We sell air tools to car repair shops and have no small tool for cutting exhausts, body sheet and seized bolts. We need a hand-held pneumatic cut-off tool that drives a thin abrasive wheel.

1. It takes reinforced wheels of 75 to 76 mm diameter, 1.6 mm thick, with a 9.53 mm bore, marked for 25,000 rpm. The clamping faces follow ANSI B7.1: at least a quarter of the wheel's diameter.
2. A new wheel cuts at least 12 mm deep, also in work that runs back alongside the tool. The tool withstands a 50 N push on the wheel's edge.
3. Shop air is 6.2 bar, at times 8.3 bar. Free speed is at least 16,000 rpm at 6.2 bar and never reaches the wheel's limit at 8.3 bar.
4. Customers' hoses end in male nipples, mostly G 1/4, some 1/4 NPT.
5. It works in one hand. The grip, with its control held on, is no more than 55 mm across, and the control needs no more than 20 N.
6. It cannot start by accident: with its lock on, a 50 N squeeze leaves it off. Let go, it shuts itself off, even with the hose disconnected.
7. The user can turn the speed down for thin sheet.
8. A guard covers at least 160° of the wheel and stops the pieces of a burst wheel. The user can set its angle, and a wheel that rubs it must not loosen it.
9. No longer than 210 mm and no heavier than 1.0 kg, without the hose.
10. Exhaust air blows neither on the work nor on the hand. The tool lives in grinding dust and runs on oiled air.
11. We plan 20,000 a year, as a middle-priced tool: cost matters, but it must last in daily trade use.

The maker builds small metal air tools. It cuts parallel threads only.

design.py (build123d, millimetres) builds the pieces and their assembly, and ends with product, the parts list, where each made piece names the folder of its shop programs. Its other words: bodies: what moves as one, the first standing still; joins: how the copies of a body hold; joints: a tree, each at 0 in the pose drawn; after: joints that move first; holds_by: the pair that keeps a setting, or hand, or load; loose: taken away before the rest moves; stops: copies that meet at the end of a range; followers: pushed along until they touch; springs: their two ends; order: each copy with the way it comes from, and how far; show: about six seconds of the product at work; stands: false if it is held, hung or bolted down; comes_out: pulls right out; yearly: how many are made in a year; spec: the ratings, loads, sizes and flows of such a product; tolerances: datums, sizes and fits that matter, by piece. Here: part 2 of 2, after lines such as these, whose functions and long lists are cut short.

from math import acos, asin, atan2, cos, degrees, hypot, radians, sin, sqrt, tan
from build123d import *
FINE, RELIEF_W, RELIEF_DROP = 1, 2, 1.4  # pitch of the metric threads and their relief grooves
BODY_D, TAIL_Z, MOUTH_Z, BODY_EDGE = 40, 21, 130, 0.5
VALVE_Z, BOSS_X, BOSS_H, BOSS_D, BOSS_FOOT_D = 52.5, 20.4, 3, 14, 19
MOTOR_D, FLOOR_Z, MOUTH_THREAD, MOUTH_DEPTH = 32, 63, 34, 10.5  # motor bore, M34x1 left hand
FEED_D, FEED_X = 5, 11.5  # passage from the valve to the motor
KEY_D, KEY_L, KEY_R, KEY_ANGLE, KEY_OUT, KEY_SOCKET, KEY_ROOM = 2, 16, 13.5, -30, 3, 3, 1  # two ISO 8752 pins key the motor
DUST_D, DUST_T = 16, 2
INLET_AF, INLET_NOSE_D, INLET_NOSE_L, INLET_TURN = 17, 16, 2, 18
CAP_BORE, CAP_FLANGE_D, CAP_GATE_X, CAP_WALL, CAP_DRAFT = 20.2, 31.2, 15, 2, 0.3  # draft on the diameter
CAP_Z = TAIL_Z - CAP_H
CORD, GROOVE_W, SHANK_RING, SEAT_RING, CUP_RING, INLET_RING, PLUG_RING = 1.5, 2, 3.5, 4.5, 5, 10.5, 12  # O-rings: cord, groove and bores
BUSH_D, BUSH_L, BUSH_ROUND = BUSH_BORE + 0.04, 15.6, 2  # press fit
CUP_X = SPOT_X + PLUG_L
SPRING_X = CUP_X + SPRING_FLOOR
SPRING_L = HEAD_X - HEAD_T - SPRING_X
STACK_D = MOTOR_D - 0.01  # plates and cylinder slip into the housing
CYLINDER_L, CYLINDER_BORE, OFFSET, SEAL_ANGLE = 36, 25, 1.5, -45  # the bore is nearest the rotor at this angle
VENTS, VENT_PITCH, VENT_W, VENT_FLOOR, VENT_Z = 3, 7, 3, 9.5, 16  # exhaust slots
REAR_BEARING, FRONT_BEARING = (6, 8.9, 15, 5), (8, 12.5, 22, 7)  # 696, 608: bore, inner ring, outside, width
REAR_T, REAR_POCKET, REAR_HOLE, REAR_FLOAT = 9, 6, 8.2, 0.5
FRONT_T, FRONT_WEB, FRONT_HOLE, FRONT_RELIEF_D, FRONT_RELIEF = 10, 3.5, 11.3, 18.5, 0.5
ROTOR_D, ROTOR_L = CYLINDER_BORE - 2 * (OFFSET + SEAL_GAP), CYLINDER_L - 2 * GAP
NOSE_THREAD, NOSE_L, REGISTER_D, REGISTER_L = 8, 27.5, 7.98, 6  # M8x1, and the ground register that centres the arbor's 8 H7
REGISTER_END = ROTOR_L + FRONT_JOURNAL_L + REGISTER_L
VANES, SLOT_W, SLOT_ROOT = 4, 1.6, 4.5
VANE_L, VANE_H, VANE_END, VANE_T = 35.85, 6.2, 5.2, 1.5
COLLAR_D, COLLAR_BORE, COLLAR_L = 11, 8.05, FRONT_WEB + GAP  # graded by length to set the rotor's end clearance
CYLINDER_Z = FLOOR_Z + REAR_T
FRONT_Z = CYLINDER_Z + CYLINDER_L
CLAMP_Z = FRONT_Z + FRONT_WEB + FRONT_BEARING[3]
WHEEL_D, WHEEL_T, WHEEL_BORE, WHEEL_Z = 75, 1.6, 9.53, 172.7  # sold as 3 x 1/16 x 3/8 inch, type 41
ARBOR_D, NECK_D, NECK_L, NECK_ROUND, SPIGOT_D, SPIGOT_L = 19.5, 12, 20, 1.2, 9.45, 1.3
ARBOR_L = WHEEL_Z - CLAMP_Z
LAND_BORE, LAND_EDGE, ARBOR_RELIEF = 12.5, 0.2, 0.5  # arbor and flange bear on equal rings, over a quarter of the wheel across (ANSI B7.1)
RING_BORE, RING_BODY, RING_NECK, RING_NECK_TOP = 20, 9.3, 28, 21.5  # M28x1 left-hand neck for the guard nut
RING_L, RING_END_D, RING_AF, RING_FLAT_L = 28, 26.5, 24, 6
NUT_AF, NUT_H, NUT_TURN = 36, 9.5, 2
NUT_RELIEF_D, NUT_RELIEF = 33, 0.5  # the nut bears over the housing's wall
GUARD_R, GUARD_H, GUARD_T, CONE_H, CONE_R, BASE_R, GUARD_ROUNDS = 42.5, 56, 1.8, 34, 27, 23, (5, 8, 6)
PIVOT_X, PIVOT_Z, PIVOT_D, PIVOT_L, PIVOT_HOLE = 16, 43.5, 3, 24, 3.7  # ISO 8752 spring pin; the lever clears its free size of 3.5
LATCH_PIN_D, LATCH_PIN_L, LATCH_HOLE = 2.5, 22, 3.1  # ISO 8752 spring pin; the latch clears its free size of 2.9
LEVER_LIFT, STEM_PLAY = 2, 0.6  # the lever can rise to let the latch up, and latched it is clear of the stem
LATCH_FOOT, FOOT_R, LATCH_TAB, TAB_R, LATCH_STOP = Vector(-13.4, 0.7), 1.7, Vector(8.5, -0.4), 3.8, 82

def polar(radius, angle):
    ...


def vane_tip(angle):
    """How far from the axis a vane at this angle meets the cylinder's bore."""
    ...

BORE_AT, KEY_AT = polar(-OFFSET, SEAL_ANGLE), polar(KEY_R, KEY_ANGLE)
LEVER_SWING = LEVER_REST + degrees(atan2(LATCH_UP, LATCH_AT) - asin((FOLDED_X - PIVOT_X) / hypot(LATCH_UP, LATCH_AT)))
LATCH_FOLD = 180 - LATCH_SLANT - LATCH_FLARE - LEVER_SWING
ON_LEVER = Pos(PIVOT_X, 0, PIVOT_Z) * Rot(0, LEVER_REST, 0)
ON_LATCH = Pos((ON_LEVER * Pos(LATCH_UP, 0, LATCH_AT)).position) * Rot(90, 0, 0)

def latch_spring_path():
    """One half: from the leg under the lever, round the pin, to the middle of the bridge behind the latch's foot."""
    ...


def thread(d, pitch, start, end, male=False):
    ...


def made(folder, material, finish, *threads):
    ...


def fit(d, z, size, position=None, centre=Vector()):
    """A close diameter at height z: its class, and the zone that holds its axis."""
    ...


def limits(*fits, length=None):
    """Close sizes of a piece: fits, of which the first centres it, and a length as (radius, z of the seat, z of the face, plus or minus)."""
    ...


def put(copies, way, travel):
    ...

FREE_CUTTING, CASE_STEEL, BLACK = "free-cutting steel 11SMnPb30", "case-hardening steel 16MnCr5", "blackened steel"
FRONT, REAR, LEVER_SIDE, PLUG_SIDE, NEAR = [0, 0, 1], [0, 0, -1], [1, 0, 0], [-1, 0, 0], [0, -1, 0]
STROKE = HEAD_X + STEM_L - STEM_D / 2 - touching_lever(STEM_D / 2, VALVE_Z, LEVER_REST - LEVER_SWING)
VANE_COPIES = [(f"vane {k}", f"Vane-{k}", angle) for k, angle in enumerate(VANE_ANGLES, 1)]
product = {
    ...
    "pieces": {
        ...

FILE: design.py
        "Lock ring": made("lock_ring", FREE_CUTTING, BLACK, thread(MOUTH_THREAD, FINE, 0, RING_BODY, True), thread(RING_NECK, FINE, RING_NECK_TOP, RING_BODY + RELIEF_W, True)),
        "Guard": made("guard", "steel DC01", "chrome"),
        "Guard nut": made("guard_nut", FREE_CUTTING, BLACK, thread(RING_NECK, FINE, NUT_RELIEF, NUT_H)),

        "Wheel flange": made("wheel_flange", FREE_CUTTING, BLACK),
        "Lever": made("lever", "structural steel S355", "chrome"),  # the cold-forming grade S355MC
        "Latch": made("latch", "steel DC01", "chrome"),
        "Latch spring": made("latch_spring", "spring steel", "steel"),
        "Cut-off wheel": {"bought": "reinforced cut-off wheel 75 x 1.6 x 9.53, 25000 rpm", "material": "resin-bonded abrasive", "finish": "#3a3a3a plastic", "grams": 16},
        "Wheel screw": {"bought": "ISO4762 M6x12", "finish": BLACK},
        "Dust plug": {"bought": "push-in dust plug for G 1/4", "material": "LDPE", "finish": "black plastic", "grams": 0.6},
        "Strainer": {"bought": "press-in gauze strainer 11.8 x 2, 0.25 mm mesh", "material": "stainless steel", "finish": "stainless steel", "grams": 0.8},
        "Front bearing inner ring": {"bought": "BEARING 608"},  # both bearings are greased and shielded (2Z)
        "Front bearing outer ring": {"bought": "BEARING 608"},
        "Rear bearing inner ring": {"bought": "BEARING 696"},
        "Rear bearing outer ring": {"bought": "BEARING 696"},
        **{f"{name} O-ring": {"bought": f"ORING {bore}x{CORD}", "material": "rubber NBR"}
           for name, bore in (("Seat", SEAT_RING), ("Shank", SHANK_RING), ("Regulator", CUP_RING), ("Inlet", INLET_RING), ("Plug", PLUG_RING))},
        **{f"{name} pin": {"bought": f"spring pin ISO 8752 {d} x {length}", "material": "spring steel", "finish": BLACK}
           for name, d, length in (("Lever", PIVOT_D, PIVOT_L), ("Latch", LATCH_PIN_D, LATCH_PIN_L), ("Motor", KEY_D, KEY_L))},
    },
    "bodies": {
        "housing": ["Housing-1"],
        "rotor": ["Rotor-1", "Rotor collar-1", "Front bearing inner ring-1", "Rear bearing inner ring-1", "Arbor-1", "Cut-off wheel-1", "Wheel flange-1", "Wheel screw-1"],
        **{body: [copy] for body, copy, _ in VANE_COPIES},
        "lever": ["Lever-1", "Latch pin-1", "Latch spring-1"],  # the spring's bridge goes with the latch
        "latch": ["Latch-1"],
        "stem": ["Valve stem-1", "Seat O-ring-1", "Shank O-ring-1"],
        "regulator": ["Regulator-1", "Regulator O-ring-1"],
        "guard": ["Guard-1"],
        "guard nut": ["Guard nut-1"],
        "dust plug": ["Dust plug-1"],
    },
    "joins": [
        ["Valve bushing-1", "Housing-1", "press"],
        ["Strainer-1", "Inlet bushing-1", "press"],
        ["Lever pin-1", "Housing-1", "press"],
        ["Latch pin-1", "Lever-1", "press"],
        ["Motor pin-1", "Rear plate-1", "press"],
        ["Motor pin-2", "Front plate-1", "press"],
        ["Front bearing inner ring-1", "Rotor-1", "press"],
        ["Rear bearing inner ring-1", "Rotor-1", "press"],
    ],

    "joints": [
        {"name": "spindle", "type": "hinge", "on": "housing", "moves": "rotor", "at": [0, 0, CLAMP_Z], "axis": FRONT},
        *[{"name": body, "type": "slide", "on": "rotor", "moves": body, "at": polar(ROTOR_D / 2, angle) + (0, 0, CYLINDER_Z + CYLINDER_L / 2), "axis": polar(1, angle),
           "range": [SLOT_ROOT + VANE_H - vane_tip(angle), CYLINDER_BORE / 2 + OFFSET - vane_tip(angle)], "holds_by": "load"} for body, _, angle in VANE_COPIES],
        {"name": "lever", "type": "hinge", "on": "housing", "moves": "lever", "at": ON_LEVER.position, "axis": NEAR, "range": [-LEVER_LIFT, LEVER_SWING], "holds_by": "hand",
         "after": {"latch": LATCH_FOLD}},  # tipping the latch is enough, the housing then folds it flat
        {"name": "latch", "type": "hinge", "on": "lever", "moves": "latch", "at": ON_LATCH.position, "axis": NEAR, "range": [0, LATCH_STOP]},
        {"name": "valve", "type": "slide", "on": "housing", "moves": "stem", "at": [BOSS_X, 0, VALVE_Z], "axis": PLUG_SIDE, "range": [0, STROKE]},
        {"name": "regulator", "type": "hinge", "on": "housing", "moves": "regulator", "at": [CUP_X, 0, VALVE_Z], "axis": LEVER_SIDE, "holds_by": ["Regulator O-ring-1", "Valve plug-1"]},
        {"name": "guard nut", "type": "screw", "on": "housing", "moves": "guard nut", "at": [0, 0, MOUTH_Z + NUT_H / 2], "axis": REAR, "pitch": -FINE,
         "range": [0, 360 * (CLAMP_Z + RING_L - MOUTH_Z) / FINE], "comes_out": True},
        {"name": "guard", "type": "hinge", "on": "housing", "moves": "guard", "at": [0, 0, MOUTH_Z], "axis": FRONT, "after": {"guard nut": 90}, "holds_by": ["Guard nut-1", "Guard-1"]},
        {"name": "dust plug", "type": "slide", "on": "housing", "moves": "dust plug", "at": [0, 0, DUST_T], "axis": REAR, "range": [0, 20], "loose": True},
    ],
    "stops": [
        {"joint": "lever", "at": -LEVER_LIFT, "between": ["Lever-1", "Housing-1"]},
        {"joint": "lever", "at": LEVER_SWING, "between": ["Latch-1", "Housing-1"]},
        {"joint": "latch", "at": 0, "between": ["Latch-1", "Lever-1"]},
        {"joint": "latch", "at": LATCH_STOP, "between": ["Latch-1", "Lever-1"]},
        {"joint": "valve", "at": 0, "between": ["Seat O-ring-1", "Valve bushing-1"]},
    ],

    "followers": [
        {"joint": "valve", "between": ["Valve stem-1", "Lever-1"], "toward": -1},
        *[{"joint": body, "between": [copy, "Cylinder-1"], "toward": 1} for body, copy, _ in VANE_COPIES],  # no springs: air and their spin push them out
    ],
    "springs": [
        {"copy": "Valve spring-1", "from": ["regulator", [SPRING_X, 0, VALVE_Z]], "to": ["stem", [SPRING_X + SPRING_L, 0, VALVE_Z]]},
        {"copy": "Latch spring-1", "from": ["lever", ON_LATCH * latch_spring_path() @ 0], "to": ["latch", ON_LATCH * latch_spring_path() @ 1]},
    ],
    "order": [
        {"put": ["Housing-1"]},
        put(["Valve bushing-1"], PLUG_SIDE, 50),  # cross hole toward the motor, wet with sealing compound
        {"group": "stem", "steps": [{"put": ["Valve stem-1"]}, put(["Seat O-ring-1"], LEVER_SIDE, 30), put(["Shank O-ring-1"], LEVER_SIDE, 15)]},
        put(["@stem"], PLUG_SIDE, 50),
        put(["Valve spring-1"], PLUG_SIDE, 30),
        {"group": "plug", "steps": [{"put": ["Regulator-1"]}, put(["Regulator O-ring-1"], PLUG_SIDE, 15), put(["Valve plug-1"], PLUG_SIDE, 15), put(["Plug O-ring-1"], LEVER_SIDE, 25)]},
        put(["@plug"], PLUG_SIDE, 30),  # screwed in to 5 N m
        {"group": "motor", "steps": [
            {"put": ["Rotor-1"]},
            put(["Rotor collar-1"], FRONT, 30),
            put(["Front plate-1"], FRONT, 30),
            put(["Motor pin-2"], FRONT, 25),
            put(["Front bearing inner ring-1", "Front bearing outer ring-1"], FRONT, 30),
            put(["Arbor-1"], FRONT, 20),  # screwed on to 10 N m
            *[put([copy], polar(1, angle), 15) for _, copy, angle in VANE_COPIES],
            put(["Cylinder-1"], REAR, 50),
            put(["Rear plate-1"], REAR, 15),
            put(["Rear bearing inner ring-1", "Rear bearing outer ring-1"], REAR, 10),
            put(["Motor pin-1"], REAR, 20)]},
        put(["@motor"], FRONT, 75),  # turned by a rod in the front plate until the rear pin drops into its socket
        put(["Lock ring-1"], FRONT, 60),  # screwed in to 30 N m with thread lock
        {"group": "guard", "steps": [{"put": ["Guard-1"]}, put(["Guard nut-1"], PLUG_SIDE, 50)]},
        put(["@guard"], FRONT, 50),  # the nut is screwed on to 25 N m with the pin spanner
        put(["Muffler cap-1"], REAR, 10),
        {"group": "inlet", "steps": [{"put": ["Inlet bushing-1"]}, put(["Strainer-1"], REAR, 20), put(["Inlet O-ring-1"], FRONT, 20)]},
        put(["@inlet"], REAR, 35),  # screwed in to 12 N m with thread lock
        {"group": "lever", "steps": [{"put": ["Lever-1"]}, put(["Latch-1"], LEVER_SIDE, 30), put(["Latch spring-1"], [-1, 0, -2], 25), put(["Latch pin-1"], NEAR, 25)]},
        put(["@lever"], LEVER_SIDE, 35),
        put(["Lever pin-1"], NEAR, 30),
        {"put": ["Cut-off wheel-1"], "path": [[0, 0, 3], [-65, 0, 0]]},
        put(["Wheel flange-1"], FRONT, 20),
        put(["Wheel screw-1"], FRONT, 25),  # screwed in to 5 N m
        put(["Dust plug-1"], REAR, 15),
    ],
    "show": [
        {"move": {"dust plug": 20}, "seconds": 0.6},
        {"move": {"latch": LATCH_FOLD}, "seconds": 0.7},
        {"move": {"lever": LEVER_SWING}, "seconds": 0.6},
        {"move": {"spindle": 1800}, "seconds": 3, "steady": True},
        {"move": {"lever": 0}, "seconds": 0.6},
        {"move": {"latch": 0}, "seconds": 0.5},
    ],
    "stands": False,
    "tolerances": {  # they keep the bushing's grip, the rotor's clearances and the wheel's true running
        "Valve bushing": limits(fit(BUSH_D, BUSH_L / 2, "js6")),
        "Housing": limits(fit(MOTOR_D, FRONT_Z, "H7")),
        "Rear plate": limits(fit(STACK_D, REAR_T / 2, "h5"), fit(REAR_BEARING[2], REAR_POCKET / 2, "H6", 0.02), length=(STACK_D / 2 - 1, REAR_T, 0, 0.05)),
        "Front plate": limits(fit(STACK_D, FRONT_T / 2, "h5"), fit(FRONT_BEARING[2], FRONT_T / 2, "H6", 0.02), length=(FRONT_RELIEF_D / 2 + 1, 0, FRONT_WEB, 0.015)),
        "Cylinder": limits(fit(STACK_D, CYLINDER_L / 2, "h5"), fit(CYLINDER_BORE, CYLINDER_L / 2, "H6", 0.015, BORE_AT), length=(STACK_D / 2 - 1, 0, CYLINDER_L, 0.005)),
        "Rotor": limits(fit(REGISTER_D, REGISTER_END - 1, "h5"), fit(ROTOR_D, ROTOR_L / 2, "h5"), length=(ROTOR_D / 2 - 1, ROTOR_L, 0, 0.005)),
        "Rotor collar": limits(fit(COLLAR_BORE, COLLAR_L / 2, "H8"), length=(COLLAR_D / 2 - 1, 0, COLLAR_L, 0.005)),
        "Arbor": limits(fit(NOSE_THREAD, REGISTER_L / 2, "H7"), fit(SPIGOT_D, ARBOR_L, "h8", 0.03), length=(NECK_D / 2 - 0.5, 0, ARBOR_L - ARBOR_RELIEF, 0.1)),
    },
    "spec": {
        "size": [None, 2 * GUARD_R, MOUTH_Z + GUARD_H], "grams": 790, "rpm": 20000,
        "mates": [["Inlet bushing-1", "G1/4"]],
        "work": [{"drive": "lever", "by": "hand", "out": "valve", "travel": 1.8, "newtons": 24}],  # the air's load on the seat; the spring adds its own
        "loads": [{"in": "Housing-1", "bar": 6.2}, {"joint": "spindle", "newton_metres": 0.8},
                  {"on": "Arbor-1", "newtons": 50, "way": LEVER_SIDE, "at": [0, 0, WHEEL_Z]}],
        "flows": [  # supply and exhaust; the chambers between the vanes carry the air from one to the other
            {"of": "air", "bar": 6.2, "in": [0, 0, CAP_Z], "out": [FEED_X + 1, 0, CYLINDER_Z + 4], "open": {"latch": LATCH_FOLD, "lever": LEVER_SWING}, "shut": {"lever": 0}, "bore": 4},
            {"of": "air", "bar": 2.5, "in": polar(ROTOR_D / 2 + 1, 190) + (0, 0, CYLINDER_Z + VENT_Z), "out": polar((INLET_AF + CAP_BORE) / 4, INLET_TURN + 30) + (0, 0, CAP_Z + 1)},
        ],
    },
}
